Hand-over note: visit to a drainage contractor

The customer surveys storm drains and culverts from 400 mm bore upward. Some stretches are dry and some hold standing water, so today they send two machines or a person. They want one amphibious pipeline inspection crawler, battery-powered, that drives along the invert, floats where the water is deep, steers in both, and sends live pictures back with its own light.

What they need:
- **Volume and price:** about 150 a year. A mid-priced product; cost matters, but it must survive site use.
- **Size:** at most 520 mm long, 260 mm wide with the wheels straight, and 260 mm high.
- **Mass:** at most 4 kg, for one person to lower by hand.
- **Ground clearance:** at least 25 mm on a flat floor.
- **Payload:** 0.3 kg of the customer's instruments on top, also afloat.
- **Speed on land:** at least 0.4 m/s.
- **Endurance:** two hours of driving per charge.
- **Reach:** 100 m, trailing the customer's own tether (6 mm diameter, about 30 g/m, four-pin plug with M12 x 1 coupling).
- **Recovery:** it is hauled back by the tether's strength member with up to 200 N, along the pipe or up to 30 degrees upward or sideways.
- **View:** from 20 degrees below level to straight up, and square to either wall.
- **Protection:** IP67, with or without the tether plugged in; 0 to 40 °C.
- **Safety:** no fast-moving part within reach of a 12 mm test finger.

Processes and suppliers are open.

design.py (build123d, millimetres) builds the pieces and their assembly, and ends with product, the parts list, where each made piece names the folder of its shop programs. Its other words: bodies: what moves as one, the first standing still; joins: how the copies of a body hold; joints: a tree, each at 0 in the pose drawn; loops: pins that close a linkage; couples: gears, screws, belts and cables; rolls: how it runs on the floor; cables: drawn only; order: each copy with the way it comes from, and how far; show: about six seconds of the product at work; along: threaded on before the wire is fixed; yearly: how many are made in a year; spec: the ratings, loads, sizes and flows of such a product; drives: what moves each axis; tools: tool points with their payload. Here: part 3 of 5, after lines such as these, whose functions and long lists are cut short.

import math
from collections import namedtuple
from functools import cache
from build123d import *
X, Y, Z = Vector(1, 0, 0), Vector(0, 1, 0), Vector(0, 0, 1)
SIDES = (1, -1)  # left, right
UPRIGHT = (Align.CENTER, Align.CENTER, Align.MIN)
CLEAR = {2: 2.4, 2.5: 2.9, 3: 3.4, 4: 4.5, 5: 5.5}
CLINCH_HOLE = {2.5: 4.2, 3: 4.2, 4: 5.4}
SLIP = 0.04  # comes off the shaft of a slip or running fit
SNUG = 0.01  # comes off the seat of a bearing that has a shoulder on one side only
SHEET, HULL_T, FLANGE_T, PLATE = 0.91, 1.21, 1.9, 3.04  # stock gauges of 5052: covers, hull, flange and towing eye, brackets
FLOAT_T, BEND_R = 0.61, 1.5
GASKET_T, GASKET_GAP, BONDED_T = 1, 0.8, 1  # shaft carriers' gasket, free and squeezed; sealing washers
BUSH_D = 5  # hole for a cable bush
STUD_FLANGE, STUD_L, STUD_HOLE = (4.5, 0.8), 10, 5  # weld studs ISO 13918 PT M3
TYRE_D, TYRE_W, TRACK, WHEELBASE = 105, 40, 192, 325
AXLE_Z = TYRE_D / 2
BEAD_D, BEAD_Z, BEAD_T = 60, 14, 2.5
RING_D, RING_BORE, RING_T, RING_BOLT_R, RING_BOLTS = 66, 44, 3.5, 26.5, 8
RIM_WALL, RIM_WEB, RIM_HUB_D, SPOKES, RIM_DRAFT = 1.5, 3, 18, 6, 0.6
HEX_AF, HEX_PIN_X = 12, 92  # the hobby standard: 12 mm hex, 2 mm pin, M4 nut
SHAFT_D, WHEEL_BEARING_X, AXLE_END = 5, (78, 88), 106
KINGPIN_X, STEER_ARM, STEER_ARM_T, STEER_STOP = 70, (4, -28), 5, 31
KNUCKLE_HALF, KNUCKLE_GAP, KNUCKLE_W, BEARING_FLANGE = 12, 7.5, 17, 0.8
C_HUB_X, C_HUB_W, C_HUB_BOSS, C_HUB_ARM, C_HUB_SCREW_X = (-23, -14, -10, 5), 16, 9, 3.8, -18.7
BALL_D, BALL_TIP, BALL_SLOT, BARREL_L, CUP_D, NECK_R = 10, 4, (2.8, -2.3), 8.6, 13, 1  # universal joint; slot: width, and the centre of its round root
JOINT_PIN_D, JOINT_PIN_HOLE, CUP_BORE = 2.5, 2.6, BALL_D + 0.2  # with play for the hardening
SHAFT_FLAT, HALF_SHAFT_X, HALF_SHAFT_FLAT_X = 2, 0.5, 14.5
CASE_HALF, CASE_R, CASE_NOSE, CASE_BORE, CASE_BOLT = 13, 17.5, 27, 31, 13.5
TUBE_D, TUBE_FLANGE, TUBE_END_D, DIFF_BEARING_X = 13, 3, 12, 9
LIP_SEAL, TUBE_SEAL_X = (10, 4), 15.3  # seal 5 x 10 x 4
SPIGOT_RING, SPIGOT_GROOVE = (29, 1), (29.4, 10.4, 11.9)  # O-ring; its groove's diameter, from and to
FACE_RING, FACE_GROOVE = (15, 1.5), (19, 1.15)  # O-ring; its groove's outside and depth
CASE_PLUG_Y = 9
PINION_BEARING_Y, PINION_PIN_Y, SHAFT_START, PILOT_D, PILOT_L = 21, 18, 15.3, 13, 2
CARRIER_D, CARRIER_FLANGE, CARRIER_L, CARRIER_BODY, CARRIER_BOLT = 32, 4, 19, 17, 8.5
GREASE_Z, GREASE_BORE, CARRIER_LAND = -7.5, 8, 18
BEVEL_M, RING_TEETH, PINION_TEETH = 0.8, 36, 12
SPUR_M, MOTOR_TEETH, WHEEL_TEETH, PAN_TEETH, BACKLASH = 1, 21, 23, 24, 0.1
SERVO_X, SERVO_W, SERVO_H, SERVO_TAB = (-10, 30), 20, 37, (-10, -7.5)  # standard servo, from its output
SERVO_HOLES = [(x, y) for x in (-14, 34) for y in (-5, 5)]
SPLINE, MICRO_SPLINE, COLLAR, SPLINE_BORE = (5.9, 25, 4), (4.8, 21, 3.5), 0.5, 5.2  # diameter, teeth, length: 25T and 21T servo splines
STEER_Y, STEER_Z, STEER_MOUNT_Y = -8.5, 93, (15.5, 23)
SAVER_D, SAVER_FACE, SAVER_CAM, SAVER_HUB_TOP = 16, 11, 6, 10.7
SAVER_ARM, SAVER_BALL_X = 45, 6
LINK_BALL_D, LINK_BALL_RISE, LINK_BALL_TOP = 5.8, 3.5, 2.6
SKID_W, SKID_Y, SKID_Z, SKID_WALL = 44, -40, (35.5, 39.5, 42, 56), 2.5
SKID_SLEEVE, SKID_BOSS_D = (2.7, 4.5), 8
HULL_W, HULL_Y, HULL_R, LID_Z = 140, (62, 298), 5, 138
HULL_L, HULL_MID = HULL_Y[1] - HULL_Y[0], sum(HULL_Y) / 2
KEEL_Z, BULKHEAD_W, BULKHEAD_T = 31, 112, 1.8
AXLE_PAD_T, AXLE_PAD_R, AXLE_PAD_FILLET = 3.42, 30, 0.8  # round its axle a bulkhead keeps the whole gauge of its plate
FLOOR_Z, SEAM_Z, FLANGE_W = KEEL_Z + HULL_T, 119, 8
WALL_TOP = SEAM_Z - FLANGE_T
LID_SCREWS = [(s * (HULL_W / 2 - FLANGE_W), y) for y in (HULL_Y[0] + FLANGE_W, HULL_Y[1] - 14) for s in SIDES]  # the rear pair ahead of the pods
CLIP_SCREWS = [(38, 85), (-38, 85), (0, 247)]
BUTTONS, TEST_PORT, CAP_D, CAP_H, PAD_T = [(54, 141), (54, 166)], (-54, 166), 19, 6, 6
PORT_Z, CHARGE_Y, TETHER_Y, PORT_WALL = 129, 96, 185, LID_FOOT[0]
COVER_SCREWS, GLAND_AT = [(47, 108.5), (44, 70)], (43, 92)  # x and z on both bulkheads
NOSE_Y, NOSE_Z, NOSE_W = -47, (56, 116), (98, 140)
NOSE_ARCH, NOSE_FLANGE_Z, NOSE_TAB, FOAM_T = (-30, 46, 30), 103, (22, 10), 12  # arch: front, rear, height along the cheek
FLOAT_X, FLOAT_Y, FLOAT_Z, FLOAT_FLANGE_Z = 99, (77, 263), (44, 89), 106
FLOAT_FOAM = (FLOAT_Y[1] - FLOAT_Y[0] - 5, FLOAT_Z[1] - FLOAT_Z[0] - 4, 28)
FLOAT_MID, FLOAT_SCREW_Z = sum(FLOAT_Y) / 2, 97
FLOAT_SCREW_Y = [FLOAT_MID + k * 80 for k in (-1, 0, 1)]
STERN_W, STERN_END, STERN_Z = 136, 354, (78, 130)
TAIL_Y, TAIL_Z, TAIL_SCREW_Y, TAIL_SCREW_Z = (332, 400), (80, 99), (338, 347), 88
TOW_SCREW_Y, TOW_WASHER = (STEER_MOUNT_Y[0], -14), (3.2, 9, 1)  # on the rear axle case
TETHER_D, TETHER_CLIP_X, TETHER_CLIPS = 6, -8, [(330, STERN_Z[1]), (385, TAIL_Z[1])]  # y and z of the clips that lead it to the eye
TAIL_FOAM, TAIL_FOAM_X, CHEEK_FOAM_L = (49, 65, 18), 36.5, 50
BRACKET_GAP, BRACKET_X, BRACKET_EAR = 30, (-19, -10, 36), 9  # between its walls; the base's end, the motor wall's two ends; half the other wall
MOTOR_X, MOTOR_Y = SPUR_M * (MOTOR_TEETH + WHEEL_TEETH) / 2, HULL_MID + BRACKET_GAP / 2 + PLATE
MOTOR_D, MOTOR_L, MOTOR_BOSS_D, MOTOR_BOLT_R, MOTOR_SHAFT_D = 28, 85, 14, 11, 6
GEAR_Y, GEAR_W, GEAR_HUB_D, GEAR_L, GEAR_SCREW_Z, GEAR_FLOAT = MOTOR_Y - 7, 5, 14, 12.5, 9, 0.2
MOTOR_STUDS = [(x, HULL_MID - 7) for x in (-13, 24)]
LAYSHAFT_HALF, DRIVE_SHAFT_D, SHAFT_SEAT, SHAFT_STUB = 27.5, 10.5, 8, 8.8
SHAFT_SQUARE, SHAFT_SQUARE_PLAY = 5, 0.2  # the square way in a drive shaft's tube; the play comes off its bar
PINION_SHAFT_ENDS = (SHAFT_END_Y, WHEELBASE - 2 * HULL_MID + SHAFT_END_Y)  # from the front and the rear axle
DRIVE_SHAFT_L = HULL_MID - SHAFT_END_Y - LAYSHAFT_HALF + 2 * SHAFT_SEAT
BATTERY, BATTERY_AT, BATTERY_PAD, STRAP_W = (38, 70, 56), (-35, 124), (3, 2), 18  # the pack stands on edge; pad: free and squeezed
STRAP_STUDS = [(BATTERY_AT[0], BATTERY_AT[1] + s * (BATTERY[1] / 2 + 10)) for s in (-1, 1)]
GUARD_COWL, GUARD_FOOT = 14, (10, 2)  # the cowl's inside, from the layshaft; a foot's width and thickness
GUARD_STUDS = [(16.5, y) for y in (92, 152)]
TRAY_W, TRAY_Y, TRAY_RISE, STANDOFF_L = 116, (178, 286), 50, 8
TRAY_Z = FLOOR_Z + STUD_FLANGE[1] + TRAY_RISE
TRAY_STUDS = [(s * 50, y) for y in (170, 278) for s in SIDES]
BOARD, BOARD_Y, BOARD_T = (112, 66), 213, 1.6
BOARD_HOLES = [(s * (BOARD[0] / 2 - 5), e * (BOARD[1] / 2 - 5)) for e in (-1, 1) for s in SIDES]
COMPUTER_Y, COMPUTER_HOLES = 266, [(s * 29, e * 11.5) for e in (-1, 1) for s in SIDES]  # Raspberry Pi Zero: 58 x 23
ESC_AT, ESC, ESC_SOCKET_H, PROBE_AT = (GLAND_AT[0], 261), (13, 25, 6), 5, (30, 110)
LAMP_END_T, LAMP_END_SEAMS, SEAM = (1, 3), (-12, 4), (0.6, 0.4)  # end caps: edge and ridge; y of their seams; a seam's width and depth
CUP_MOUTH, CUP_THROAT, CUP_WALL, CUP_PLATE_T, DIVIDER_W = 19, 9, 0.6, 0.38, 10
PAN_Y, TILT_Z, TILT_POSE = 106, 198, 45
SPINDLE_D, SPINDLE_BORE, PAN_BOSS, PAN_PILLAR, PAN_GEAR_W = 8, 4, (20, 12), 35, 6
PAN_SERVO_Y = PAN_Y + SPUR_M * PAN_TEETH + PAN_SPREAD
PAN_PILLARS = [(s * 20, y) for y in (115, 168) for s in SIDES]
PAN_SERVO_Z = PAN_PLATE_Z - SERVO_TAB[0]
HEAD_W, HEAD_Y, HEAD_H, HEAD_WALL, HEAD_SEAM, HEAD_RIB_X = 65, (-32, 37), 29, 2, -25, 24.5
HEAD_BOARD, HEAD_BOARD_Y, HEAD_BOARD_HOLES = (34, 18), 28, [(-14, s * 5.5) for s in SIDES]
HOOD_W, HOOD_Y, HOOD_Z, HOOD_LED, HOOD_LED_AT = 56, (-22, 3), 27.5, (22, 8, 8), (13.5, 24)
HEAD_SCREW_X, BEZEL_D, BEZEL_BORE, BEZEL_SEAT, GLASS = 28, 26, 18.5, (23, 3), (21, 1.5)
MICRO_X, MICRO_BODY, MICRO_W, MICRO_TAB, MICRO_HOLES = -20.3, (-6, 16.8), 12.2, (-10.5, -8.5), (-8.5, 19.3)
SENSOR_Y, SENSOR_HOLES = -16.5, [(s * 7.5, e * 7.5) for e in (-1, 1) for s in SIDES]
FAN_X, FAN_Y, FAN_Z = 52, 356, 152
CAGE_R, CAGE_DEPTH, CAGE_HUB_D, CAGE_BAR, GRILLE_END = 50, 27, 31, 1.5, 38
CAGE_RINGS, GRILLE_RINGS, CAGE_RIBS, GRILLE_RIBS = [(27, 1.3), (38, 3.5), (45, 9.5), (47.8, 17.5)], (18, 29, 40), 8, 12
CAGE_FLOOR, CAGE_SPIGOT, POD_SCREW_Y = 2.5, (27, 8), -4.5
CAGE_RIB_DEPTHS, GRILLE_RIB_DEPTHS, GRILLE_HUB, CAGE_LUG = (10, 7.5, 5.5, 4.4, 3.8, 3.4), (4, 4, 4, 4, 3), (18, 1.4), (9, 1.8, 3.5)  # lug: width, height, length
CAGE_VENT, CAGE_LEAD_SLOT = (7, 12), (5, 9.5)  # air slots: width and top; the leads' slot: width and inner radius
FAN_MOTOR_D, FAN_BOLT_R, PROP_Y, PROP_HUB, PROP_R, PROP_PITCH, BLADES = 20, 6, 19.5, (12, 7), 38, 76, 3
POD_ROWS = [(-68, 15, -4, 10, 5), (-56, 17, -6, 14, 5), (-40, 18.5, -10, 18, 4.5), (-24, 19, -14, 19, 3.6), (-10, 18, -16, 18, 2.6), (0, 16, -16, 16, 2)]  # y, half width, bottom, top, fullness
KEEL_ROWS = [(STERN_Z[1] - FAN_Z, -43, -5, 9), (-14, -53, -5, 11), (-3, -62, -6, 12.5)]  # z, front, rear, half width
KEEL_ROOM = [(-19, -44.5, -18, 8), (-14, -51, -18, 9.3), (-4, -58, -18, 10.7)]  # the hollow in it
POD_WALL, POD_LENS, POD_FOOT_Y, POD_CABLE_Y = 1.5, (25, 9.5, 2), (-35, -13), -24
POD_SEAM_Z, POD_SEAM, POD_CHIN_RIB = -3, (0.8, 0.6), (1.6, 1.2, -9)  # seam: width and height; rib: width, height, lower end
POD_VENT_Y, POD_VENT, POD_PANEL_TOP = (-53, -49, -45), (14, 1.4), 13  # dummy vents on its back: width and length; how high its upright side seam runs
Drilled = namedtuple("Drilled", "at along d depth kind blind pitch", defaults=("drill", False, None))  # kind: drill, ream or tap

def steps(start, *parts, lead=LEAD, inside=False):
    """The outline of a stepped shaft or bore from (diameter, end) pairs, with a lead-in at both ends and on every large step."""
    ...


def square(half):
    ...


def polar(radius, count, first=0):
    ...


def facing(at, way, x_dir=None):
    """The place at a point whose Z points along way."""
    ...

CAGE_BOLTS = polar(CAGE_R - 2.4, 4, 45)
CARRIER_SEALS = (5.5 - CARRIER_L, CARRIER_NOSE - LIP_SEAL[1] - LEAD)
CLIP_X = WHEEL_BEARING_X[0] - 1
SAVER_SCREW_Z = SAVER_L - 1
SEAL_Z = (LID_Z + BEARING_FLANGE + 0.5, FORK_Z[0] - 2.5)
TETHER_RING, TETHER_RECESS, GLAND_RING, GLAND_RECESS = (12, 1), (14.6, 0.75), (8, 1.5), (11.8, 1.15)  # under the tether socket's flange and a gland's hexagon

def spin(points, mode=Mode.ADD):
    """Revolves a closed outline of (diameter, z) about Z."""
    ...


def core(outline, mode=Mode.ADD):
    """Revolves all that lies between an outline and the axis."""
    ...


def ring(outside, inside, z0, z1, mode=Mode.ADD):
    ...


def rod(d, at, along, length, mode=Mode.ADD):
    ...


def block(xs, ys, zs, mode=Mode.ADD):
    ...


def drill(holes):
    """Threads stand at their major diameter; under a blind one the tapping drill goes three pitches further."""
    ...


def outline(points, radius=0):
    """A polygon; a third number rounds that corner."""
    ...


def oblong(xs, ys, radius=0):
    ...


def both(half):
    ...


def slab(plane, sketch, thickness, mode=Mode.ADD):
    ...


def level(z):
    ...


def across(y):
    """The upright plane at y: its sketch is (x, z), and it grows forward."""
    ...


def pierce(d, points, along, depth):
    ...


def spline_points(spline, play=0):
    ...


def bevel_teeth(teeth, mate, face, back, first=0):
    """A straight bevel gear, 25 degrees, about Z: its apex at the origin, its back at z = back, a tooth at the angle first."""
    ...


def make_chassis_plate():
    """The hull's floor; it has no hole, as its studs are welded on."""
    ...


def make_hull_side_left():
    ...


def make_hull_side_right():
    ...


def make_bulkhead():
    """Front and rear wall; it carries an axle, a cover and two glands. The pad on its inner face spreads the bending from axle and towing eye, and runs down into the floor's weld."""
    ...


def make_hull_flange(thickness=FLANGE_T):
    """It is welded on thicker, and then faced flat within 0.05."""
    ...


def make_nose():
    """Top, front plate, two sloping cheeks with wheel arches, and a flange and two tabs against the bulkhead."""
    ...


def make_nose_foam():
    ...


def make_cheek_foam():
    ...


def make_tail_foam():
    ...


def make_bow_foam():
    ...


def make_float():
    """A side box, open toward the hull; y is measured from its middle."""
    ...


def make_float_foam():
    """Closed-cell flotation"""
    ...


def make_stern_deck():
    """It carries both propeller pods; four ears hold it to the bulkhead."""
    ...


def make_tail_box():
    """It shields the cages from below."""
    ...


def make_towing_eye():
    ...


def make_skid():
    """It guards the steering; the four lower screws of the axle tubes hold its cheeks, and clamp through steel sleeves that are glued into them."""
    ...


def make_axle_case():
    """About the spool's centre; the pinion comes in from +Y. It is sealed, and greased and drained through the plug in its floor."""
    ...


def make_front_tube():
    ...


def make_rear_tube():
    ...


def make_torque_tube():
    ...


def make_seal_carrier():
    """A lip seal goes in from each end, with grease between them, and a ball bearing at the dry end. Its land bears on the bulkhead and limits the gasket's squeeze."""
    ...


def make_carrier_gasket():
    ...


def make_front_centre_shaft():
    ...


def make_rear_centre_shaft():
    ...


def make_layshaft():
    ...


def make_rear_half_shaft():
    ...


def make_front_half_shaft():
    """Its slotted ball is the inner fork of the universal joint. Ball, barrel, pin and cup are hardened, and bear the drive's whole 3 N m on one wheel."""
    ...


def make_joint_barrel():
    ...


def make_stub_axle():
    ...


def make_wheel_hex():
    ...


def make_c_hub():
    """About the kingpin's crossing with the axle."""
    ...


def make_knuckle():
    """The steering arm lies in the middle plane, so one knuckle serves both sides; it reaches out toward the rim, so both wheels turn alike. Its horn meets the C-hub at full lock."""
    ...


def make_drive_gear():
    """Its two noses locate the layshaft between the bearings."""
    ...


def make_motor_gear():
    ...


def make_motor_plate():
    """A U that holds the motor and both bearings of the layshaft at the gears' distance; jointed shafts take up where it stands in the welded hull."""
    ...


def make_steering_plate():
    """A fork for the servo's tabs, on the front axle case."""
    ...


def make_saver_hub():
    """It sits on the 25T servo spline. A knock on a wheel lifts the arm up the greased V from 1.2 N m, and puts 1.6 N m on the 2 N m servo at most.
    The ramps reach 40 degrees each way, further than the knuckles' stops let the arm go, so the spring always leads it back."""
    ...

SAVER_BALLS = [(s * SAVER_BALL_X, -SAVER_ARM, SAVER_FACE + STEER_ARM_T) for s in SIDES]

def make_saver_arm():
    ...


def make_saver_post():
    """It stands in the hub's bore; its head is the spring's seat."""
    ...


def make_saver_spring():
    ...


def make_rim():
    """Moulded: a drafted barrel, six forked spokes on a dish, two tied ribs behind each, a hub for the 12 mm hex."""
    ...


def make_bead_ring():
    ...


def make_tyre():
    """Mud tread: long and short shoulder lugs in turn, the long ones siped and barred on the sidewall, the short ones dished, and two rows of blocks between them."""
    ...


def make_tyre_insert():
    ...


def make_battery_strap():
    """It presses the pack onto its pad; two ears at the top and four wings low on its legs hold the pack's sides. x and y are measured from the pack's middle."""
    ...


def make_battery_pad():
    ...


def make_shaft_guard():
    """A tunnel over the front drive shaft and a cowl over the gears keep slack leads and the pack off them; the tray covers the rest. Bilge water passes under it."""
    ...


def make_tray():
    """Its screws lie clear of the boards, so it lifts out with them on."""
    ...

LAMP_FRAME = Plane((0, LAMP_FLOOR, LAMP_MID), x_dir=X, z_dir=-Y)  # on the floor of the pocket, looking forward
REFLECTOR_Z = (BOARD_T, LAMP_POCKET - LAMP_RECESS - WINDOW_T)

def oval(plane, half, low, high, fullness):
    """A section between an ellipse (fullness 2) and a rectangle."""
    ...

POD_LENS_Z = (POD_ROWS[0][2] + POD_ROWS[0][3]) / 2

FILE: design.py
def make_pod():
    """A streamlined hollow body on a keel, with a seam along and a seam up each side, three vents on its back and a rib on its chin; the cage plugs into its open tail."""
    nose, seat, (rib, proud, low_end) = POD_ROWS[0][0], -CAGE_SPIGOT[1], POD_CHIN_RIB
    waist = [(POD_SEAM[1] + half * (1 - abs((2 * POD_SEAM_Z - low - high) / (high - low)) ** full) ** (1 / full), y) for y, half, low, high, full in POD_ROWS]
    with BuildSketch() as seam:
        with BuildLine():
            sides = [Spline(*[(s * x, y) for x, y in waist]) for s in SIDES]
            for end in (0, 1):
                Line(sides[0] @ end, sides[1] @ end)
        make_face()
    (z0, y0, *_), (z1, y1, *_) = KEEL_ROWS[1:]
    chin = [(y0 + (y1 - y0) * (z - z0) / (z1 - z0), z) for z in (POD_SEAM_Z, low_end)]
    (ahead, *_, first_top, _), (panel, *section) = POD_ROWS[1:3]
    with BuildPart() as panel_seam:
        block(both(CAGE_R), (panel - SEAM[0], panel), (POD_SEAM_Z + POD_SEAM[0], POD_PANEL_TOP))
        extrude(oval(across(panel), section[0] - SEAM[1], *section[1:]), 1, both=True, mode=Mode.SUBTRACT)
    with BuildPart() as pod:
        loft([oval(across(y), *row) for y, *row in POD_ROWS])
        add(panel_seam.part, mode=Mode.SUBTRACT)
        roof = lambda y: first_top + (section[2] - first_top) * (y - ahead) / (panel - ahead)
        for y in POD_VENT_Y:
            slab(Plane.YZ.offset(-POD_VENT[0] / 2), outline([(v, roof(v) + rise) for s, rise in zip(SIDES, (-SEAM[1], 2)) for v in (y, y + POD_VENT[1])[::s]]), POD_VENT[0], Mode.SUBTRACT)
        loft([oval(level(z), half, front, rear, 3) for z, front, rear, half in KEEL_ROWS])
        slab(level(POD_SEAM_Z - POD_SEAM[0] / 3), seam.sketch, POD_SEAM[0])
        slab(Plane.YZ.offset(-rib / 2), outline([(y - s * proud, z) for s in SIDES for y, z in chin[::s]]), rib)
        loft([oval(across(max(y, nose + POD_LENS[2] + POD_WALL)), half - POD_WALL, low + POD_WALL, high - POD_WALL, full) for y, half, low, high, full in POD_ROWS[:-1]], mode=Mode.SUBTRACT)
        loft([oval(level(z), half, front, rear, 3) for z, front, rear, half in KEEL_ROOM], mode=Mode.SUBTRACT)
        rod(8, (0, POD_FOOT_Y[0], KEEL_ROWS[0][0] + 1), Z, 7)
        pierce(CAGE_SPIGOT[0] + 0.5, [(0, 0, 0)], -Y, 2.5 - seat)
        slab(across(nose + POD_LENS[2]), oblong(both(POD_LENS[0] / 2 + 0.3), (POD_LENS_Z - POD_LENS[1] / 2 - 0.3, POD_LENS_Z + POD_LENS[1] / 2 + 0.3), 3.3), POD_LENS[2], Mode.SUBTRACT)
        pierce(4, [(0, y, KEEL_ROWS[0][0]) for y in POD_FOOT_Y], Z, 6.5)
        pierce(BUSH_D, [(0, POD_CABLE_Y, KEEL_ROWS[0][0])], Z, -KEEL_ROWS[0][0])
        for s in SIDES:
            pierce(CLEAR[2], [(0, POD_SCREW_Y, 0)], s * X, CAGE_R)
            pierce(4.6, [(s * CAGE_HUB_D / 2, POD_SCREW_Y, 0)], s * X, CAGE_R)
    return pod.part


def make_pod_lens():
    with BuildPart() as lens:
        slab(Plane.XY, oblong(both(POD_LENS[0] / 2), both(POD_LENS[1] / 2), 3), POD_LENS[2])
    return lens.part


def guard(path, depths, ribs, wide):
    """Ribs along a path of (radius, z), so deep at each of its points, with a ring at each inner one; wide gives a rib's width by its angle."""
    normals, face = [(Vector(b) - Vector(a)).normalized().cross(Z) for a, b in zip([path[0], *path], [*path[1:], path[-1]])], CAGE_BAR / 2 + 0.45
    rib = outline([tuple(Vector(p) + n * (face - depth * (s < 0)))[:2] for s in SIDES for p, n, depth in list(zip(path, normals, depths))[::s]])
    bars = [extrude(Plane.XZ.rotated((0, 0, angle)) * rib, wide(angle) / 2, both=True, mode=Mode.PRIVATE) for angle in range(0, 360, 360 // ribs)]
    hoops = [revolve(Plane.XZ * oblong((r - CAGE_BAR / 2, r + CAGE_BAR / 2), (z - CAGE_BAR / 2, z + CAGE_BAR / 2)), Axis.Z, mode=Mode.PRIVATE) for r, z in path[1:-1]]
    add(bars + hoops)


def rim_lug(way):
    """Half of the lug on top of the rim, on one side of the joint between cage and grille."""
    wide, high, long = CAGE_LUG
    slab(level(CAGE_DEPTH - long * (way < 0)), outline([(-wide / 2, CAGE_R - 2), (wide / 2, CAGE_R - 2), (wide / 2, CAGE_R + high, 1), (-wide / 2, CAGE_R + high, 1)]), long)


def make_cage():
    """The front basket on gusseted ribs; no gap passes a 12 mm finger. The propeller draws air over the motor through eight slots in its cup. Z points aft."""
    path = [(CAGE_HUB_D / 2 - 1, 1.3), *CAGE_RINGS, (CAGE_R - 1.4, CAGE_DEPTH - 1)]
    spigot, depth = CAGE_SPIGOT
    with BuildPart() as cage:
        spin([(spigot - 9, -depth), (spigot - 1, -depth), (spigot, 0.5 - depth), (spigot, 0), (CAGE_HUB_D, 0), (CAGE_HUB_D, 11), (CAGE_HUB_D - 2, 15), (CAGE_HUB_D - 5, 15),
              (CAGE_HUB_D - 5, CAGE_FLOOR), (5, CAGE_FLOOR), (5, 0), (spigot - 9, 0)])
        with BuildSketch(level(CAGE_FLOOR)):
            with PolarLocations(CAGE_HUB_D / 2 - 1.5, CAGE_RIBS, 180 / CAGE_RIBS):
                Rectangle(5, CAGE_VENT[0])
        extrude(amount=CAGE_VENT[1] - CAGE_FLOOR, mode=Mode.SUBTRACT)
        block(both(CAGE_LEAD_SLOT[0] / 2), (-CAGE_LEAD_SLOT[1], 2.5 - CAGE_HUB_D / 2), (0, CAGE_FLOOR), Mode.SUBTRACT)
        block(both(CAGE_LEAD_SLOT[0] / 2), (0, -spigot), (-depth, 0), Mode.SUBTRACT)
        guard(path, CAGE_RIB_DEPTHS, CAGE_RIBS, lambda angle: 3 if angle % 90 == 0 else 2)
        ring(2 * CAGE_R, 2 * CAGE_R - 5.6, CAGE_DEPTH - 1.8, CAGE_DEPTH)
        rim_lug(-1)
        with Locations(*[(*at, CAGE_DEPTH - 6) for at in CAGE_BOLTS]):
            Cylinder(2.9, 6, align=UPRIGHT)
        pierce(1.7, [(*at, CAGE_DEPTH) for at in CAGE_BOLTS], -Z, 5.5)
        pierce(CLEAR[2], polar(FAN_BOLT_R, 4, 45), Z, CAGE_FLOOR)
        pierce(1.7, [(-spigot, 0, POD_SCREW_Y)], X, 2 * spigot)
    return cage.part


def make_grille():
    """The domed rear guard, with a broad upright bar; its hollow hub stands 5 clear of the motor's shaft."""
    dome = lambda r: GRILLE_END - 1 - (GRILLE_END - CAGE_DEPTH - 2) * (r / (CAGE_R - 1.4)) ** 4
    path = [(r, dome(r)) for r in (GRILLE_HUB[0] / 2 - 1, *GRILLE_RINGS, CAGE_R - 1.4)]
    (hub, wall), top = GRILLE_HUB, GRILLE_END + 2
    with BuildPart() as grille:
        ring(2 * CAGE_R, 2 * CAGE_R - 5.6, CAGE_DEPTH, CAGE_DEPTH + 2)
        rim_lug(1)
        guard(path, GRILLE_RIB_DEPTHS, GRILLE_RIBS, lambda angle: 5 if angle % 180 == 90 else CAGE_BAR)
        spin([(0, top), (hub, top), (hub, GRILLE_END - 2.4), (hub - 2 * wall - 1, GRILLE_END - 2.4), (hub - 2 * wall - 1, top - wall), (0, top - wall)])
        with Locations(*[(*at, CAGE_DEPTH) for at in CAGE_BOLTS]):
            Cylinder(2.9, 2, align=UPRIGHT)
        pierce(CLEAR[2], [(*at, CAGE_DEPTH) for at in CAGE_BOLTS], Z, 2)
    return grille.part


# ---------------------------------------------------------------- standard parts
def hexagon(across_flats, z0, z1, mode=Mode.ADD):
    slab(level(z0), outline(polar(across_flats / math.sqrt(3), 6)), z1 - z0, mode)


def shank(d, length):
    return [(0.77 * d, -length), (d, 0.12 * d - length), (d, 0)]


@cache
def cap_screw(d, length):
    head, key = {2: (3.8, 1.5), 2.5: (4.5, 2), 3: (5.5, 2.5), 4: (7, 3)}[d]
    with BuildPart() as screw:
        core([*shank(d, length), (head, 0), (head, 0.9 * d), (head - 0.16 * d, d)])
        hexagon(key, 0.45 * d, d, Mode.SUBTRACT)
    return screw.part


@cache
def button_screw(d, length):
    head, high = 1.9 * d, 0.55 * d
    with BuildPart() as screw:
        core([*shank(d, length), (head, 0), (head, 0.15 * high), (0.91 * head, 0.4 * high), (0.47 * head, high)])
        hexagon(d * 2 / 3, 0.3 * high, high, Mode.SUBTRACT)
    return screw.part


@cache
def set_screw(length):
    with BuildPart() as screw:
        core(shank(3, length))
        hexagon(1.5, -1.5, 0, Mode.SUBTRACT)
    return screw.part


def make_tapping_screw():
    with BuildPart() as screw:
        core([(0.4, -6.5), (2.2, -4.7), (2.2, 0), (4.2, 0), (4.2, 1), (2.8, 1.8)])
        for xs, ys in ((both(1.1), both(0.25)), (both(0.25), both(1.1))):
            block(xs, ys, (0.8, 2), Mode.SUBTRACT)
    return screw.part


def make_kingpin():
    with BuildPart() as screw:
        core([(2.3, -8.5), (3, -8.1), (3, -4), (4 - SLIP, -4), (4 - SLIP, 0), (7, 0), (7, 2.7), (6.4, 3)])
        hexagon(2, 1, 3, Mode.SUBTRACT)
    return screw.part


@cache
def nut(d, flats, high, collar=0):
    with BuildPart() as part:
        hexagon(flats, 0, high)
        if collar:
            core([(0.94 * flats, high), (0.8 * flats, high + collar)])
        rod(d, (0, 0, 0), Z, high + collar, Mode.SUBTRACT)
    return part.part


@cache
def sleeve(bore, *outside):
    """A washer, insert, clinch nut or the like, from its outline of (diameter, z)."""
    with BuildPart() as part:
        spin([(bore, outside[0][1]), *outside, (bore, outside[-1][1])])
    return part.part


def washer(bore, outside, thick):
    return sleeve(bore, (outside, 0), (outside, thick))


def dowel(d, length):
    return sleeve(0, (d - 0.4, 0), (d, 0.2), (d, length - 0.2), (d - 0.4, length))


def spring_pin(length):
    return sleeve(1.2, (1.6, 0), (2, 0.4), (2, length - 0.4), (1.6, length))


def plain_bush(bore, outside, length, flange=0, thick=0):
    """A flange lies at z = 0."""
    rim = [(flange, 0), (flange, thick), (outside, thick)] if flange else [(outside, 0)]
    with BuildPart() as part:
        spin([*rim, (outside, length - 0.2), (outside - 0.4, length), *reversed(steps(0, (bore, length), inside=True))])
    return part.part


def cable_bush(bore, length):
    return sleeve(bore, (BUSH_D + 2, -1), (BUSH_D + 2, 0), (BUSH_D, 0), (BUSH_D, length))


def blind_nut(d, body, length):
    with BuildPart() as part:
        core([(CLINCH_HOLE[d], -1), (CLINCH_HOLE[d], 0), (body, 0), (body, 2), (d + 1.6, 2.5), (d + 1.6, length)])
        rod(d, (0, 0, -1), Z, length, Mode.SUBTRACT)
    return part.part


def pillar(length):
    with BuildPart() as part:
        hexagon(5.5, 0, length)
        drill([Drilled((0, 0, 0), Z, 3, 10), Drilled((0, 0, length), -Z, 3, 10)])
    return part.part


def o_ring(bore, cord):
    with BuildPart() as part:
        Torus((bore + cord) / 2, cord / 2)
    return part.part


def bearing(bore, outside, wide, flange=0):
    """The outer and the inner ring; a flange lies at z = 0."""
    race = round(bore + 0.32 * (outside - bore), 1)
    rim = [(flange, 0), (flange, BEARING_FLANGE), (outside, BEARING_FLANGE)] if flange else [(outside - 0.4, 0), (outside, 0.2)]
    return sleeve(race + 0.4, *rim, (outside, wide - 0.2), (outside - 0.4, wide)), washer(bore, race, wide)


def make_e_clip():
    with BuildPart() as clip:
        ring(9, 4, 0, 0.7)
        slab(Plane.XY, outline([(0, -1.7), (2, -1.7), (5, -2.6), (5, 2.6), (2, 1.7), (0, 1.7)]), 0.7, Mode.SUBTRACT)
    return clip.part


def make_lip_seal():
    with BuildPart() as seal:
        spin([(10, 0), (10, 4), (8.6, 4), (8.6, 1.2), (7, 1.2), (6.4, 3.6), (5.6, 3.6), (SHAFT_D - 0.3, 2.8), (6, 0)])
    return seal.part


def make_v_ring():
    low, high = SEAL_Z
    with BuildPart() as seal:
        spin([(10.7, low), (14.2, low), (15.2, LID_Z - 0.2), (17.4, LID_Z - 0.2), (16, low + 0.3), (17, low + 0.6), (17, high), (10.7, high)])
    return seal.part


def make_grease_nipple():
    with BuildPart() as nipple:
        core([*shank(3, 4), (3.4, 0), (3.4, 4), (4.4, 5), (4.4, 6), (3, 7)])
        hexagon(5, 0, 2.5)
    return nipple.part


def make_gland():
    with BuildPart() as gland:
        core([*shank(8, 8), (9, 0), (9, 4), (11, 4), (11, 11), (7.5, 14)])
        hexagon(13, 0, 3)
        ring(GLAND_RECESS[0], GLAND_RING[0], 0, GLAND_RECESS[1], Mode.SUBTRACT)
        rod(4.2, (0, 0, -8), Z, 22, Mode.SUBTRACT)
    return gland.part


def make_cable_clip():
    with BuildPart() as clip:
        block(both(4), (-4, 11), (0, 6))
        block(both(4), (4, 9), (0, 4.5), Mode.SUBTRACT)
        rod(3, (0, 0, 0), Z, 6, Mode.SUBTRACT)
    return clip.part


def make_tether_clip():
    """The tether snaps into it from above."""
    with BuildPart() as clip:
        block((-4, 5 - TETHER_CLIP_X), both(4), (0, 8))
        rod(TETHER_D, (-TETHER_CLIP_X, -4, 4.5), Y, 8, Mode.SUBTRACT)
        slab(across(4), outline([(s * half - TETHER_CLIP_X, z) for s in SIDES for half, z in ((2.3, 4.5), (2.3, 7), (3.3, 8))[::s]]), 8, Mode.SUBTRACT)
        rod(3, (0, 0, 0), Z, 8, Mode.SUBTRACT)
    return clip.part


DIFF_FACE, SPOOL_BACK = 4, 7.5


def make_spool():
    """The ring gear on a solid hub, which keys both half-shafts by their flats: the axle is locked. Z runs along the axle."""
    journal = [(10.4, DIFF_BEARING_X), (8 + SNUG, DIFF_BEARING_X), (8 + SNUG, DIFF_BEARING_X + 5)]
    with BuildPart() as spool:
        bevel_teeth(RING_TEETH, PINION_TEETH, DIFF_FACE, SPOOL_BACK, 180 / RING_TEETH)
        core([(d, -z) for d, z in reversed(journal)] + journal)
        with BuildSketch():
            Circle(SHAFT_D / 2 + 0.02)
            add(oblong(both(SHAFT_D), (SHAFT_FLAT + 0.02, SHAFT_D)), mode=Mode.SUBTRACT)
        extrude(amount=journal[-1][1], both=True, mode=Mode.SUBTRACT)
    return spool.part


def shaft_joint(*shank):
    """A drive shaft's hub and universal joint, and its shank; the joint stands straight and is one solid"""
    core([*steps(0, (DRIVE_SHAFT_D, SHAFT_SEAT + 1)), (7, SHAFT_SEAT + 2), (DRIVE_SHAFT_D, SHAFT_SEAT + 4.5), (7, SHAFT_SEAT + 7), *shank])
    drill([Drilled((0, 0, 0), Z, SHAFT_D + 0.02, SHAFT_SEAT + 0.3), Drilled((0, DRIVE_SHAFT_D / 2, SHAFT_SEAT / 2), -Y, 3, DRIVE_SHAFT_D / 2)])


def make_drive_shaft_tube():
    with BuildPart() as half:
        shaft_joint((9, 16), (9, 43))
        block(both(SHAFT_SQUARE / 2), both(SHAFT_SQUARE / 2), (17, 43), Mode.SUBTRACT)
    return half.part


def make_drive_shaft_bar():
    bar = both((SHAFT_SQUARE - SHAFT_SQUARE_PLAY) / 2)
    with BuildPart() as half:
        shaft_joint((9, 16))
        block(bar, bar, (16, 42))
    return half.part


def make_bevel_pinion():
    with BuildPart() as pinion:
        bevel_teeth(PINION_TEETH, RING_TEETH, DIFF_FACE, SHAFT_START)
        core([(8, SHAFT_START), (8, PINION_BEARING_Y - 0.5), (7.2, PINION_BEARING_Y - 0.5), (7.2, PINION_BEARING_Y)])
        drill([Drilled((0, 0, SHAFT_START - 0.2), Z, SHAFT_D + 0.02, 7), Drilled((0, 4, PINION_PIN_Y), -Y, 2, 8)])
    return pinion.part


def make_gear_motor():
    with BuildPart() as motor:
        core([(MOTOR_D - 4, -MOTOR_L), (MOTOR_D - 4, 13 - MOTOR_L), (MOTOR_D - 0.4, 14 - MOTOR_L), (MOTOR_D - 0.4, -28), (MOTOR_D, -28), (MOTOR_D, 0), (MOTOR_BOSS_D, 0), (MOTOR_BOSS_D, 2)])
        pierce(MOTOR_SHAFT_D + 0.06, [(0, 0, 2)], -Z, 14)
        pierce(3, polar(MOTOR_BOLT_R, 4, 45), -Z, 6)
    return motor.part


def make_motor_shaft():
    end = MOTOR_Y - GEAR_Y + GEAR_L
    with BuildPart() as shaft:
        core(steps(-12, (MOTOR_SHAFT_D, end)))
        block(both(4), (MOTOR_SHAFT_D / 2 - 0.5, 4), (5, end), Mode.SUBTRACT)
    return shaft.part


def servo_bearing(journal, depth):
    """The output's journal, and the room for its last gear."""
    pierce(journal + 0.06, [(0, 0, 0)], -Z, depth + 0.05)
    ring(journal + 3.4, 0, -depth - 0.05, 2.05 - depth, Mode.SUBTRACT)


def make_servo():
    with BuildPart() as servo:
        slab(level(-SERVO_H), oblong(SERVO_X, both(SERVO_W / 2), 1), SERVO_H - 2)
        rod(SERVO_W - 2, (0, 0, -2), Z, 2)
        slab(level(SERVO_TAB[0]), oblong((SERVO_X[0] - 7.5, SERVO_X[1] + 7.5), both(SERVO_W / 2 - 1), 1), SERVO_TAB[1] - SERVO_TAB[0])
        pierce(4, [(*at, SERVO_TAB[0]) for at in SERVO_HOLES], Z, 3)
        servo_bearing(8, 10)
    return servo.part


def make_micro_servo():
    with BuildPart() as servo:
        block(MICRO_BODY, both(MICRO_W / 2), (-27, -4.5))
        rod(11.6, (0, 0, -4.5), Z, 4.5)
        block((MICRO_HOLES[0] - 2.2, MICRO_HOLES[1] + 2.2), both(MICRO_W / 2), MICRO_TAB)
        pierce(2.3, [(x, 0, MICRO_TAB[0]) for x in MICRO_HOLES], Z, 2)
        servo_bearing(6, 8)
    return servo.part


def servo_output(spline, journal, depth, screw):
    with BuildPart() as shaft:
        core([(journal + 3, -depth), (journal + 3, 2 - depth), (journal, 2 - depth), (journal, COLLAR)])
        slab(level(COLLAR), outline(spline_points(spline)), spline[2])
        pierce(screw, [(0, 0, COLLAR + spline[2])], -Z, 8)
    return shaft.part


STEER_BALLS = [(Vector(s * SAVER_BALL_X, STEER_Y - SAVER_FACE - STEER_ARM_T - LINK_BALL_RISE, STEER_Z - SAVER_ARM),
                Vector(s * (KINGPIN_X + STEER_ARM[0]), STEER_ARM[1], AXLE_Z - STEER_ARM_T / 2 - LINK_BALL_RISE)) for s in SIDES]
LINK_L = (STEER_BALLS[0][1] - STEER_BALLS[0][0]).length


def make_steering_rod():
    """A turnbuckle with two nylon ball sockets, a quarter turn apart."""
    with BuildPart() as link:
        rod(3, (10, 0, 0), X, LINK_L - 20)
        for x, way, inward in ((0, Y, X), (LINK_L, Z, -X)):
            rod(4.6, X * x + inward * 4.2, inward, 10)
            rod(9, X * x - way * 1.5, way, 3)
            with Locations((x, 0, 0)):
                Sphere(LINK_BALL_D / 2 + 0.04, mode=Mode.SUBTRACT)
    return link.part


def make_link_ball():
    with BuildPart() as ball:
        Sphere(LINK_BALL_D / 2)
        rod(3.7, (0, 0, -LINK_BALL_RISE), Z, LINK_BALL_RISE + LINK_BALL_TOP)
        block(both(4), both(4), (LINK_BALL_TOP, 4), Mode.SUBTRACT)
        rod(2.6, (0, 0, -4), Z, 8, Mode.SUBTRACT)
    return ball.part


def make_fan_stator():
    with BuildPart() as stator:
        core([(FAN_MOTOR_D - 2, 0), (FAN_MOTOR_D, 1), (FAN_MOTOR_D, 3.5), (FAN_MOTOR_D - 5, 3.5), (FAN_MOTOR_D - 5, 13)])
        pierce(3.06, [(0, 0, 13)], -Z, 12)
        pierce(2, polar(FAN_BOLT_R, 4, 45), Z, 3.5)
    return stator.part


def make_fan_rotor():
    top = PROP_Y - CAGE_FLOOR
    with BuildPart() as rotor:
        spin([(0, 1), (3, 1), (3, top - 2.5), (FAN_MOTOR_D - 4.4, top - 2.5), (FAN_MOTOR_D - 4.4, 4), (FAN_MOTOR_D, 4), (FAN_MOTOR_D, top - 2), (14, top), (5, top), (5, top + 13.5), (4, top + 14), (0, top + 14)])
    return rotor.part


def propeller(hand):
    """Its blades lie on a right-handed helix for 1, on a left-handed one for -1."""
    hub, high = PROP_HUB
    with BuildPart(mode=Mode.PRIVATE) as blade:
        for r, chord, thick in ((4.5, 6.5, 1.8), (12, 10.5, 1.4), (22, 14, 1.1), (32, 11.5, 0.9), (PROP_R - 0.2, 5, 0.7)):
            with BuildSketch(Plane.YZ.offset(r)):
                with Locations((0, high / 2)):
                    Ellipse(chord / 2, thick / 2, rotation=hand * math.degrees(math.atan2(PROP_PITCH, 2 * math.pi * max(r, 10))))
        loft()
    with BuildPart() as prop:
        ring(hub, 5.1, 0, high)
        with PolarLocations(0, BLADES):
            add(blade.part)
    return prop.part


def make_battery():
    with BuildPart() as pack:
        slab(across(BATTERY[1] / 2), oblong(both(BATTERY[0] / 2), (0, BATTERY[2]), 9), BATTERY[1])
        fillet([edge for end in pack.faces().filter_by(Axis.Y) for edge in end.edges()], 2)
    return pack.part


def make_computer():
    with BuildPart() as board:
        slab(Plane.XY, oblong(both(32.5), both(15), 3), 1.4)
        block((-25, 25), (9, 14), (1.4, 10))
        block((-12, 3), (-8, 7), (1.4, 3))
        block((-24, 24), (-13, 14), (10, 11.4))
        block((8, 22), (-13, -3), (11.4, 17))
        pierce(2.75, COMPUTER_HOLES, Z, 1.4)
    return board.part


def module(wide, long, high):
    with BuildPart() as potted:
        slab(Plane.XY, oblong(both(wide / 2), both(long / 2), 1), high)
    return potted.part


def make_propeller_controller():
    """The motor's three leads end in a keyed plug; its socket faces aft."""
    wide, long, high = ESC
    with BuildPart() as unit:
        add(module(*ESC))
        block(both(wide / 2 - 0.5), (long / 2 - 8, long / 2 - 1), (high, high + ESC_SOCKET_H))
        block(both(wide / 2 - 1.5), (long / 2 - 3, long / 2), (high + 0.5, high + ESC_SOCKET_H - 0.5), Mode.SUBTRACT)
    return unit.part


def make_camera_module():
    front = SENSOR_Y - HEAD_Y[0] - BEZEL_SEAT[1] - 0.7
    with BuildPart() as camera:
        slab(level(-1.2), oblong(both(9.5), both(9.5), 1), 1.2)
        spin([(0, 0), (14, 0), (14, front - 0.5), (13, front), (10.5, front), (9, front - 1.2), (4, front - 0.5), (0, front - 0.4)])
        pierce(2.3, SENSOR_HOLES, -Z, 1.2)
    return camera.part


def make_hood_lamp():
    wide, high, deep = HOOD_LED
    with BuildPart() as lamp:
        slab(Plane.XY, oblong(both(wide / 2), both(high / 2), 1), deep - 1)
        for x in (-7, 0, 7):
            with Locations((x, 0, deep - 1.5)):
                Sphere(2.8)
    return lamp.part


def make_reflector():
    """A parabolic mirror cup; it stands on the board round its LED."""
    high = REFLECTOR_Z[1] - CUP_PLATE_T - REFLECTOR_Z[0]
    with BuildPart() as cup:
        for grow, mode in ((CUP_WALL, Mode.ADD), (0, Mode.SUBTRACT)):
            with BuildSketch(Plane.XZ):
                with BuildLine():
                    curve = Spline((CUP_THROAT / 2 + grow, CUP_WALL - grow), ((CUP_THROAT + 2 * CUP_MOUTH) / 6 - 0.3 + grow, high / 2), (CUP_MOUTH / 2 + grow, high))
                    Polyline(curve @ 1, (0, high), (0, CUP_WALL - grow), curve @ 0)
                make_face()
            revolve(axis=Axis.Z, mode=mode)
        rod(5.2, (0, 0, 0), Z, CUP_WALL, Mode.SUBTRACT)
    return cup.part


def make_led():
    with BuildPart() as led:
        block(both(1.7), both(1.7), (0, 0.7))
        core([(3, 0.7), (2.6, 1.4), (1.4, 2)])
    return led.part


def make_button():
    return sleeve(0, (10, -20), (10, -9), (12, -8), (12, 0), (CAP_D, 0), (CAP_D, CAP_H - 2), (CAP_D - 2, CAP_H - 0.6), (CAP_D - 6, CAP_H))


def socket(tail, thread, shoulder, recess):
    """An O-ring in its flange seals it to the lid."""
    d, _, start, end = thread
    with BuildPart() as part:
        core([(tail - 4, -PORT_WALL - 4), (tail - 4, -PORT_WALL), (tail, -PORT_WALL), (tail, recess[1]), recess, (recess[0], 0), (tail + 4, 0), (tail + 4, 2), (tail + 1, 2), (tail + 1, start - 2),
              (shoulder, start - 2), (shoulder, start), (d, start), (d, end - 0.5), (d - 1, end)])
        pierce(d * 0.6, [(0, 0, end)], -Z, end - start)
    return part.part


# ---------------------------------------------------------------- places
def spots(frame, points, way, z=0):
    """Places at points of a frame, with Z along way."""
    return [frame * facing((*at, z)[:3], way) for at in points]


HERE = Location()
AXLES = [Pos(0, 0, AXLE_Z), Pos(0, WHEELBASE, AXLE_Z) * Rot(0, 0, 180)]  # front, rear
PINIONS = [axle * facing((0, 0, 0), Y, -X) for axle in AXLES]
SPOOLS = [axle * facing((0, 0, 0), X, Y) for axle in AXLES]
DRIVE_SHAFTS = [pinion * Pos(0, 0, end - SHAFT_SEAT) for pinion, end in zip(PINIONS, PINION_SHAFT_ENDS)]
ENDS = [facing((0, y, AXLE_Z), s * X, s * Y) for y in (0, WHEELBASE) for s in SIDES]  # front left, front right, rear left, rear right
WHEELS = [end * Pos(0, 0, TRACK / 2) for end in ENDS]
KINGPINS = [Pos(s * KINGPIN_X, 0, AXLE_Z) * Rot(0, 90 - 90 * s, 0) for s in SIDES]
WALLS = [facing((0, HULL_Y[0] + BULKHEAD_T, 0), -Y, X), facing((0, HULL_Y[1] - BULKHEAD_T, 0), Y, -X)]  # on the bulkheads' inner faces, Z outward
CARRIERS = [wall * Pos(0, AXLE_Z, BULKHEAD_T - AXLE_PAD_T - GASKET_GAP) for wall in WALLS]
FLOATS = [Pos(0, FLOAT_MID, 0) * Rot(0, 0, 90 - 90 * s) for s in SIDES]
MOTOR = facing((MOTOR_X, MOTOR_Y, AXLE_Z), -Y, X)
GEAR = facing((0, GEAR_Y, AXLE_Z), -Y, X)
STEER_SERVO = facing((0, STEER_Y, STEER_Z), -Y, X)
PAN_SERVO = facing((0, PAN_SERVO_Y, PAN_SERVO_Z), Z, Y)
PAN_OUTPUT = PAN_SERVO * Rot(0, 0, 180 / PAN_TEETH)
PAN = Pos(0, PAN_Y, 0)
HEAD = Pos(0, PAN_Y, TILT_Z) * Rot(-TILT_POSE, 0, 0)
TILT = facing((0, PAN_Y, TILT_Z), -X, Y)
MICRO_SERVO = HEAD * facing((MICRO_X, 0, 0), -X, Y)
BEZEL_AT = HEAD * facing((0, HEAD_Y[0], 0), -Y, X)
HEAD_BOARD_AT = HEAD * facing((0, HEAD_BOARD_Y + BOARD_T, 0), -Y, X)
LAMP = LAMP_FRAME.location
PODS = [Pos(s * FAN_X, FAN_Y, FAN_Z) for s in SIDES]
FANS = [pod * facing((0, 0, 0), Y, -X) for pod in PODS]
PORTS = [facing((HULL_W / 2, y, PORT_Z), X) for y in (CHARGE_Y, TETHER_Y)]

if __name__ == "__main__":
    lift, flip = lambda z: Pos(0, 0, z), Rot(180, 0, 0)
    tube_screws = [end * Pos(x, y, CASE_HALF + TUBE_FLANGE) for end in ENDS for x, y in square(CASE_BOLT)]
    tube_screws = [at for at in tube_screws if at.position.Y > HULL_MID or at.position.Z > AXLE_Z]
    carrier_screws = [at for carrier in CARRIERS for at in spots(carrier, square(CARRIER_BOLT), -Z, -CARRIER_FLANGE)]
    pinion_bearings = [at * lift(PINION_BEARING_Y) for at in PINIONS]
    diff_bearings = [end * lift(DIFF_BEARING_X) for end in ENDS]
    carrier_bearings = [at * lift(-CARRIER_L) for at in CARRIERS]
    rear_bearings = [end * lift(WHEEL_BEARING_X[0] + z) for end in ENDS[2:] for z in (0, 5)]
    flanged_bearings = [at for end in ENDS[:2] for at in (end * lift(WHEEL_BEARING_X[0]), end * lift(WHEEL_BEARING_X[1]) * flip)]
    flanged_bearings += [facing((0, HULL_MID + s * (BRACKET_GAP / 2 - BEARING_FLANGE), AXLE_Z), s * Y) for s in SIDES]
    pan_bearings = [PAN * lift(LID_Z + BEARING_FLANGE) * flip, PAN * lift(LID_Z - PAN_BOSS[1] - BEARING_FLANGE)]
    link_balls = [at for inner, outer in STEER_BALLS for at in (facing(inner, -Y), facing(outer, -Z))]
    glands = [at for wall in WALLS for at in spots(wall, [(s * GLAND_AT[0], GLAND_AT[1]) for s in SIDES], Z, BULKHEAD_T)]
    cover_screws = [at for wall in WALLS for at in spots(wall, [(s * x, z) for x, z in COVER_SCREWS for s in SIDES], -Z)]
    deck_screws = spots(HERE, CLIP_SCREWS + PAN_PILLARS, Z, LID_Z)
    tail_screws = [facing((s * STERN_W / 2, y, TAIL_SCREW_Z), s * X) for s in SIDES for y in TAIL_SCREW_Y]
    float_screws = [facing((s * (HULL_W / 2 + FLOAT_T), y, FLOAT_SCREW_Z), s * X) for s in SIDES for y in FLOAT_SCREW_Y]
    pod_feet = [pod * facing((0, y, KEEL_ROWS[0][0]), -Z) for pod in PODS for y in POD_FOOT_Y]
    skid_screws = [facing((s * SKID_W / 2, y, AXLE_Z - CASE_BOLT), s * X) for s in SIDES for y in both(CASE_BOLT)]
    shaft_bars = [at * lift(DRIVE_SHAFT_L) * Rot(0, 180, 0) for at in DRIVE_SHAFTS]
    gears, tether_clips = [GEAR, MOTOR * lift(MOTOR_Y - GEAR_Y)], [Pos(TETHER_CLIP_X, *at) for at in TETHER_CLIPS]

    stud_washers = spots(HERE, MOTOR_STUDS, Z, FLOOR_Z + PLATE) + spots(HERE, STRAP_STUDS, Z, FLOOR_Z + SHEET) + spots(HERE, GUARD_STUDS, Z, FLOOR_Z + GUARD_FOOT[1])
    eye_washers = [Pos(0, WHEELBASE - y, AXLE_Z + CASE_R + FLANGE_T) for y in TOW_SCREW_Y]
    board_posts, computer_posts = (spots(Pos(0, y, TRAY_Z), holes, Z) for y, holes in ((BOARD_Y, BOARD_HOLES), (COMPUTER_Y, COMPUTER_HOLES)))
    bearing_685, bearing_695, bearing_688, bearing_f115, bearing_f128 = bearing(5, 11, 5), bearing(5, 13, 4), bearing(8, 16, 5), bearing(5, 11, 4, 12.6), bearing(8, 12, 3.5, 13.6)
    clinch_nut = sleeve(3, (4.2, -0.9), (4.2, 0), (6.3, 0), (6.3, 1.5))
    bonded_washer, lamp_plate_z = washer(3.1, 6.5, BONDED_T), NOSE_Z[1] - SHEET - HULL_T

    def at_each(places, piece):
        return [place * piece for place in places]

    assembly = Compound(children=[
        lift(KEEL_Z) * make_chassis_plate(),  # Chassis plate-1
        HERE * make_hull_side_left(),  # Hull side left-1
        HERE * make_hull_side_right(),  # Hull side right-1
        *at_each([at * lift(BULKHEAD_T) * Rot(0, 180, 0) for at in WALLS], make_bulkhead()),  # Bulkhead
        lift(WALL_TOP) * make_hull_flange(),  # Hull flange-1
        *at_each(spots(HERE, MOTOR_STUDS + STRAP_STUDS + TRAY_STUDS + GUARD_STUDS, Z, FLOOR_Z), sleeve(0, (STUD_FLANGE[0], 0), STUD_FLANGE, (3, STUD_FLANGE[1]), (3, STUD_L - 0.4), (2.3, STUD_L))),  # Stud
        *at_each(spots(HERE, LID_SCREWS, -Z, WALL_TOP), blind_nut(4, 7.9, 8)),  # Lid nut
        *at_each([at * lift(-FLOAT_T - HULL_T) * flip for at in float_screws], blind_nut(3, 6.3, 7)),  # Float nut
        *at_each(glands, make_gland()),  # Gland
        *at_each([at * lift(GLAND_RECESS[1] / 2) for at in glands], o_ring(*GLAND_RING)),  # Gland O-ring
        *at_each([at * lift(-BULKHEAD_T) * flip for at in glands], nut(8, 13, 4)),  # Gland nut
        *at_each(FLOATS, make_float()),  # Float
        *at_each([at * facing((FLOAT_X - FLOAT_T - FLOAT_FOAM[2], 0, sum(FLOAT_Z) / 2), X, Y) for at in FLOATS], make_float_foam()),  # Float foam
        *at_each(float_screws, button_screw(3, 6)),  # Float screw
        HERE * make_nose(),  # Nose-1
        *at_each([facing((0, NOSE_Y + SHEET + FOAM_T * (layer + (s > 0)), 0), -s * Y, s * X) for s in SIDES for layer in range(2)], make_nose_foam()),  # Nose foam
        *at_each([facing((0, NOSE_Y + SHEET + 2 * FOAM_T + CHEEK_FOAM_L / 2, 0), -s * Y, s * X) for s in SIDES], make_cheek_foam()),  # Cheek foam
        *at_each([across(HULL_Y[0] - FOAM_T * layer).location for layer in range(2)], make_bow_foam()),  # Bow foam
        HERE * make_stern_deck(),  # Stern deck-1
        HERE * make_tail_box(),  # Tail box-1
        *at_each([Pos(s * TAIL_FOAM_X, TAIL_Y[0] + TAIL_FOAM[1] / 2, TAIL_Z[1] - SHEET - TAIL_FOAM[2]) for s in SIDES], make_tail_foam()),  # Tail foam
        *at_each(tether_clips, make_tether_clip()),  # Tether clip
        *at_each([at * lift(-under) * flip for at, under in zip(tether_clips, (HULL_T, SHEET))], button_screw(3, 6)),  # Clip screw
        *at_each([at * lift(-under) * flip for at, under in zip(cover_screws + tail_screws, [BULKHEAD_T + SHEET] * 4 + [BULKHEAD_T + HULL_T] * 4 + [HULL_T + SHEET] * 4)], clinch_nut),  # Clinch nut
        *at_each(cover_screws, bonded_washer),  # Cover washer
        *at_each([at * lift(BONDED_T) for at in cover_screws], button_screw(3, 6)),  # Cover screw
        *at_each(tail_screws, button_screw(3, 6)),  # Tail screw
        lift(AXLE_Z + CASE_R) * make_towing_eye(),  # Towing eye-1
        *at_each(eye_washers, washer(*TOW_WASHER)),  # Eye washer
        *at_each([at * lift(TOW_WASHER[2]) for at in eye_washers], button_screw(3, 8)),  # Eye screw
        HERE * make_skid(),  # Skid-1
        *at_each([at * flip for at in skid_screws], washer(*SKID_SLEEVE, SKID_W / 2 - CASE_HALF - TUBE_FLANGE)),  # Skid sleeve
        *at_each(skid_screws, cap_screw(2.5, 14)),  # Skid screw

        *at_each(AXLES, make_axle_case()),  # Axle case
        *at_each(ENDS[:2], make_front_tube()),  # Front axle tube
        *at_each(ENDS[2:], make_rear_tube()),  # Rear axle tube
        *at_each(tube_screws, cap_screw(2.5, 8)),  # Tube screw
        *at_each([end * lift(sum(SPIGOT_GROOVE[1:]) / 2) for end in ENDS], o_ring(*SPIGOT_RING)),  # Tube O-ring
        *at_each([end * lift(TUBE_SEAL_X) for end in ENDS], make_lip_seal()),  # Axle seal
        *at_each([at * lift(y - FACE_GROOVE[1] / 2) for at, y in zip([*PINIONS, PINIONS[0]], (CASE_NOSE, CASE_NOSE, HULL_Y[0]))], o_ring(*FACE_RING)),  # Face O-ring
        *at_each([axle * facing((0, CASE_PLUG_Y, -CASE_R), -Z) for axle in AXLES], set_screw(4)),  # Case plug
        *at_each(SPOOLS, make_spool()),  # Spool
        *at_each(diff_bearings, bearing_688[0]),  # Diff bearing outer
        *at_each(diff_bearings, bearing_688[1]),  # Diff bearing inner
        *at_each(PINIONS, make_bevel_pinion()),  # Bevel pinion
        *at_each([at * facing((0, -4, PINION_PIN_Y), Y) for at in PINIONS], spring_pin(8)),  # Pinion pin
        *at_each(pinion_bearings, bearing_695[0]),  # Pinion bearing outer
        *at_each(pinion_bearings, bearing_695[1]),  # Pinion bearing inner
        PINIONS[0] * make_front_centre_shaft(),  # Front centre shaft-1
        PINIONS[1] * make_rear_centre_shaft(),  # Rear centre shaft-1
        PINIONS[0] * lift(CASE_NOSE) * make_torque_tube(),  # Torque tube-1
        *at_each(CARRIERS, make_seal_carrier()),  # Seal carrier
        *at_each([at * lift(GASKET_GAP - GASKET_T) for at in CARRIERS], make_carrier_gasket()),  # Carrier gasket
        *at_each([at * lift(z) for at in CARRIERS for z in CARRIER_SEALS], make_lip_seal()),  # Lip seal
        *at_each(carrier_bearings, bearing_685[0]),  # Carrier bearing outer
        *at_each(carrier_bearings, bearing_685[1]),  # Carrier bearing inner
        *at_each([at * facing((0, CARRIER_BODY / 2, GREASE_Z), Y) for at in CARRIERS], make_grease_nipple()),  # Grease nipple
        *at_each([at * facing((0, -CARRIER_BODY / 2, GREASE_Z), -Y) for at in CARRIERS], set_screw(4)),  # Grease plug
        *at_each(carrier_screws, bonded_washer),  # Bonded washer
        *at_each([at * lift(BONDED_T) for at in carrier_screws[:4]], cap_screw(3, 50)),  # Front axle screw
        *at_each([at * lift(BONDED_T) for at in carrier_screws[4:]], cap_screw(3, 16)),  # Rear axle screw
        *at_each(ENDS[2:], make_rear_half_shaft()),  # Rear half-shaft
        *at_each([end * lift(CLIP_X) for end in ENDS[2:]], make_e_clip()),  # E-clip
        *at_each([end * lift(CLIP_X + 0.7) for end in ENDS[2:]], washer(5.05, 7, 0.3)),  # Shim
        *at_each(rear_bearings, bearing_685[0]),  # Rear bearing outer
        *at_each(rear_bearings, bearing_685[1]),  # Rear bearing inner
        *at_each(KINGPINS, make_c_hub()),  # C-hub
        *at_each([at * facing((C_HUB_SCREW_X, 0, s * C_HUB_BOSS), s * Z) for at in KINGPINS for s in SIDES], button_screw(3, 6)),  # C-hub screw
        *at_each(KINGPINS, make_knuckle()),  # Knuckle
        *at_each([at * facing((0, 0, s * (KNUCKLE_HALF + 4)), s * Z) for at in KINGPINS for s in SIDES], make_kingpin()),  # Kingpin
        *at_each(flanged_bearings, bearing_f115[0]),  # Flanged bearing outer
        *at_each(flanged_bearings, bearing_f115[1]),  # Flanged bearing inner
        *at_each(ENDS[:2], make_front_half_shaft()),  # Front half-shaft
        *at_each([end * lift(KINGPIN_X) * Rot(90, 0, 0) for end in ENDS[:2]], make_joint_barrel()),  # Joint barrel
        *at_each(ENDS[:2], make_stub_axle()),  # Stub axle
        *at_each([end * facing((-CUP_D / 2, 0, KINGPIN_X), X) for end in ENDS[:2]], dowel(JOINT_PIN_D, CUP_D)),  # Joint pin
        *at_each([end * lift(KINGPIN_X - 3) for end in ENDS[:2]], washer(CUP_D, CUP_D + 0.8, 6)),  # Joint sleeve
        *at_each(ENDS, make_wheel_hex()),  # Wheel hex
        *at_each([end * facing((0, -5, HEX_PIN_X), Y) for end in ENDS], spring_pin(10)),  # Hex pin
        *at_each(WHEELS, make_rim()),  # Rim
        *at_each(WHEELS, make_tyre()),  # Tyre
        *at_each(WHEELS, make_tyre_insert()),  # Tyre insert
        *at_each([at * lift(BEAD_Z) for at in WHEELS], make_bead_ring()),  # Bead ring
        *at_each([at for wheel in WHEELS for at in spots(wheel, polar(RING_BOLT_R, RING_BOLTS), Z, BEAD_Z + RING_T - 2)], make_tapping_screw()),  # Ring screw
        *at_each([at * lift(RIM_WEB) for at in WHEELS], washer(4.3, 9, 0.8)),  # Wheel washer
        *at_each([at * lift(RIM_WEB + 0.8) for at in WHEELS], nut(4, 7, 3.2, 1.8)),  # Wheel nut

        HERE * make_motor_plate(),  # Motor plate-1
        MOTOR * make_gear_motor(),  # Gear motor-1
        MOTOR * make_motor_shaft(),  # Motor shaft-1
        *at_each(spots(MOTOR, polar(MOTOR_BOLT_R, 4, 45), Z, PLATE), button_screw(3, 8)),  # Motor screw
        gears[1] * make_motor_gear(),  # Motor gear-1
        gears[0] * make_drive_gear(),  # Drive gear-1
        *at_each([at * facing((0, flat + 5, GEAR_SCREW_Z), Y) for at, flat in zip(gears, (SHAFT_FLAT, MOTOR_SHAFT_D / 2 - 0.5))], set_screw(5)),  # Gear screw
        GEAR * lift(GEAR_Y - HULL_MID) * make_layshaft(),  # Layshaft-1
        *at_each(DRIVE_SHAFTS, make_drive_shaft_tube()),  # Drive shaft tube
        *at_each(shaft_bars, make_drive_shaft_bar()),  # Drive shaft bar
        *at_each([at * facing((0, SHAFT_FLAT + 4, SHAFT_SEAT / 2), Y) for at in DRIVE_SHAFTS + shaft_bars], set_screw(4)),  # Shaft screw
        HERE * make_shaft_guard(),  # Shaft guard-1
        *at_each(stud_washers, washer(3.2, 7, 0.5)),  # Stud washer
        *at_each([at * lift(0.5) for at in stud_washers], nut(3, 5.5, 2.4, 1.6)),  # Stud nut
        HERE * make_steering_plate(),  # Steering plate-1
        *[Pos(0, y, AXLE_Z + CASE_R + PLATE) * button_screw(3, 8) for y in STEER_MOUNT_Y],  # Steering plate screw
        STEER_SERVO * make_servo(),  # Steering servo-1
        STEER_SERVO * servo_output(SPLINE, 8, 10, 3),  # Steering servo output-1
        PAN_SERVO * make_servo(),  # Servo-1
        PAN_OUTPUT * servo_output(SPLINE, 8, 10, 3),  # Servo output-1
        *at_each([at for servo in (STEER_SERVO, PAN_SERVO) for at in spots(servo, SERVO_HOLES, Z, SERVO_TAB[1])], button_screw(3, 6)),  # Servo screw
        STEER_SERVO * make_saver_hub(),  # Saver hub-1
        STEER_SERVO * make_saver_post(),  # Saver post-1
        STEER_SERVO * make_saver_arm(),  # Saver arm-1
        *at_each(spots(STEER_SERVO, SAVER_BALLS, Z), sleeve(2.5, (3.5, -4), (3.5, 0))),  # Saver insert
        STEER_SERVO * lift(SAVER_FACE + STEER_ARM_T) * make_saver_spring(),  # Saver spring-1
        STEER_SERVO * lift(SAVER_SCREW_Z) * cap_screw(3, 35),  # Saver screw-1
        *at_each([facing(inner, Z - (outer - inner) * ((outer - inner).Z / LINK_L**2), outer - inner) for inner, outer in STEER_BALLS], make_steering_rod()),  # Steering rod
        *at_each(link_balls, make_link_ball()),  # Link ball
        *at_each([at * lift(LINK_BALL_TOP) for at in link_balls], button_screw(2.5, 10)),  # Ball screw

        Pos(*BATTERY_AT, FLOOR_Z) * make_battery_pad(),  # Battery pad-1
        Pos(*BATTERY_AT, FLOOR_Z + BATTERY_PAD[1]) * make_battery(),  # Battery-1
        Pos(*BATTERY_AT, 0) * make_battery_strap(),  # Battery strap-1
        Pos(*PROBE_AT, FLOOR_Z) * module(12, 20, 4),  # Leak probe-1
        *at_each(spots(HERE, TRAY_STUDS, Z, TRAY_Z - TRAY_RISE), pillar(TRAY_RISE)),  # Tray pillar
        lift(TRAY_Z) * make_tray(),  # Tray-1
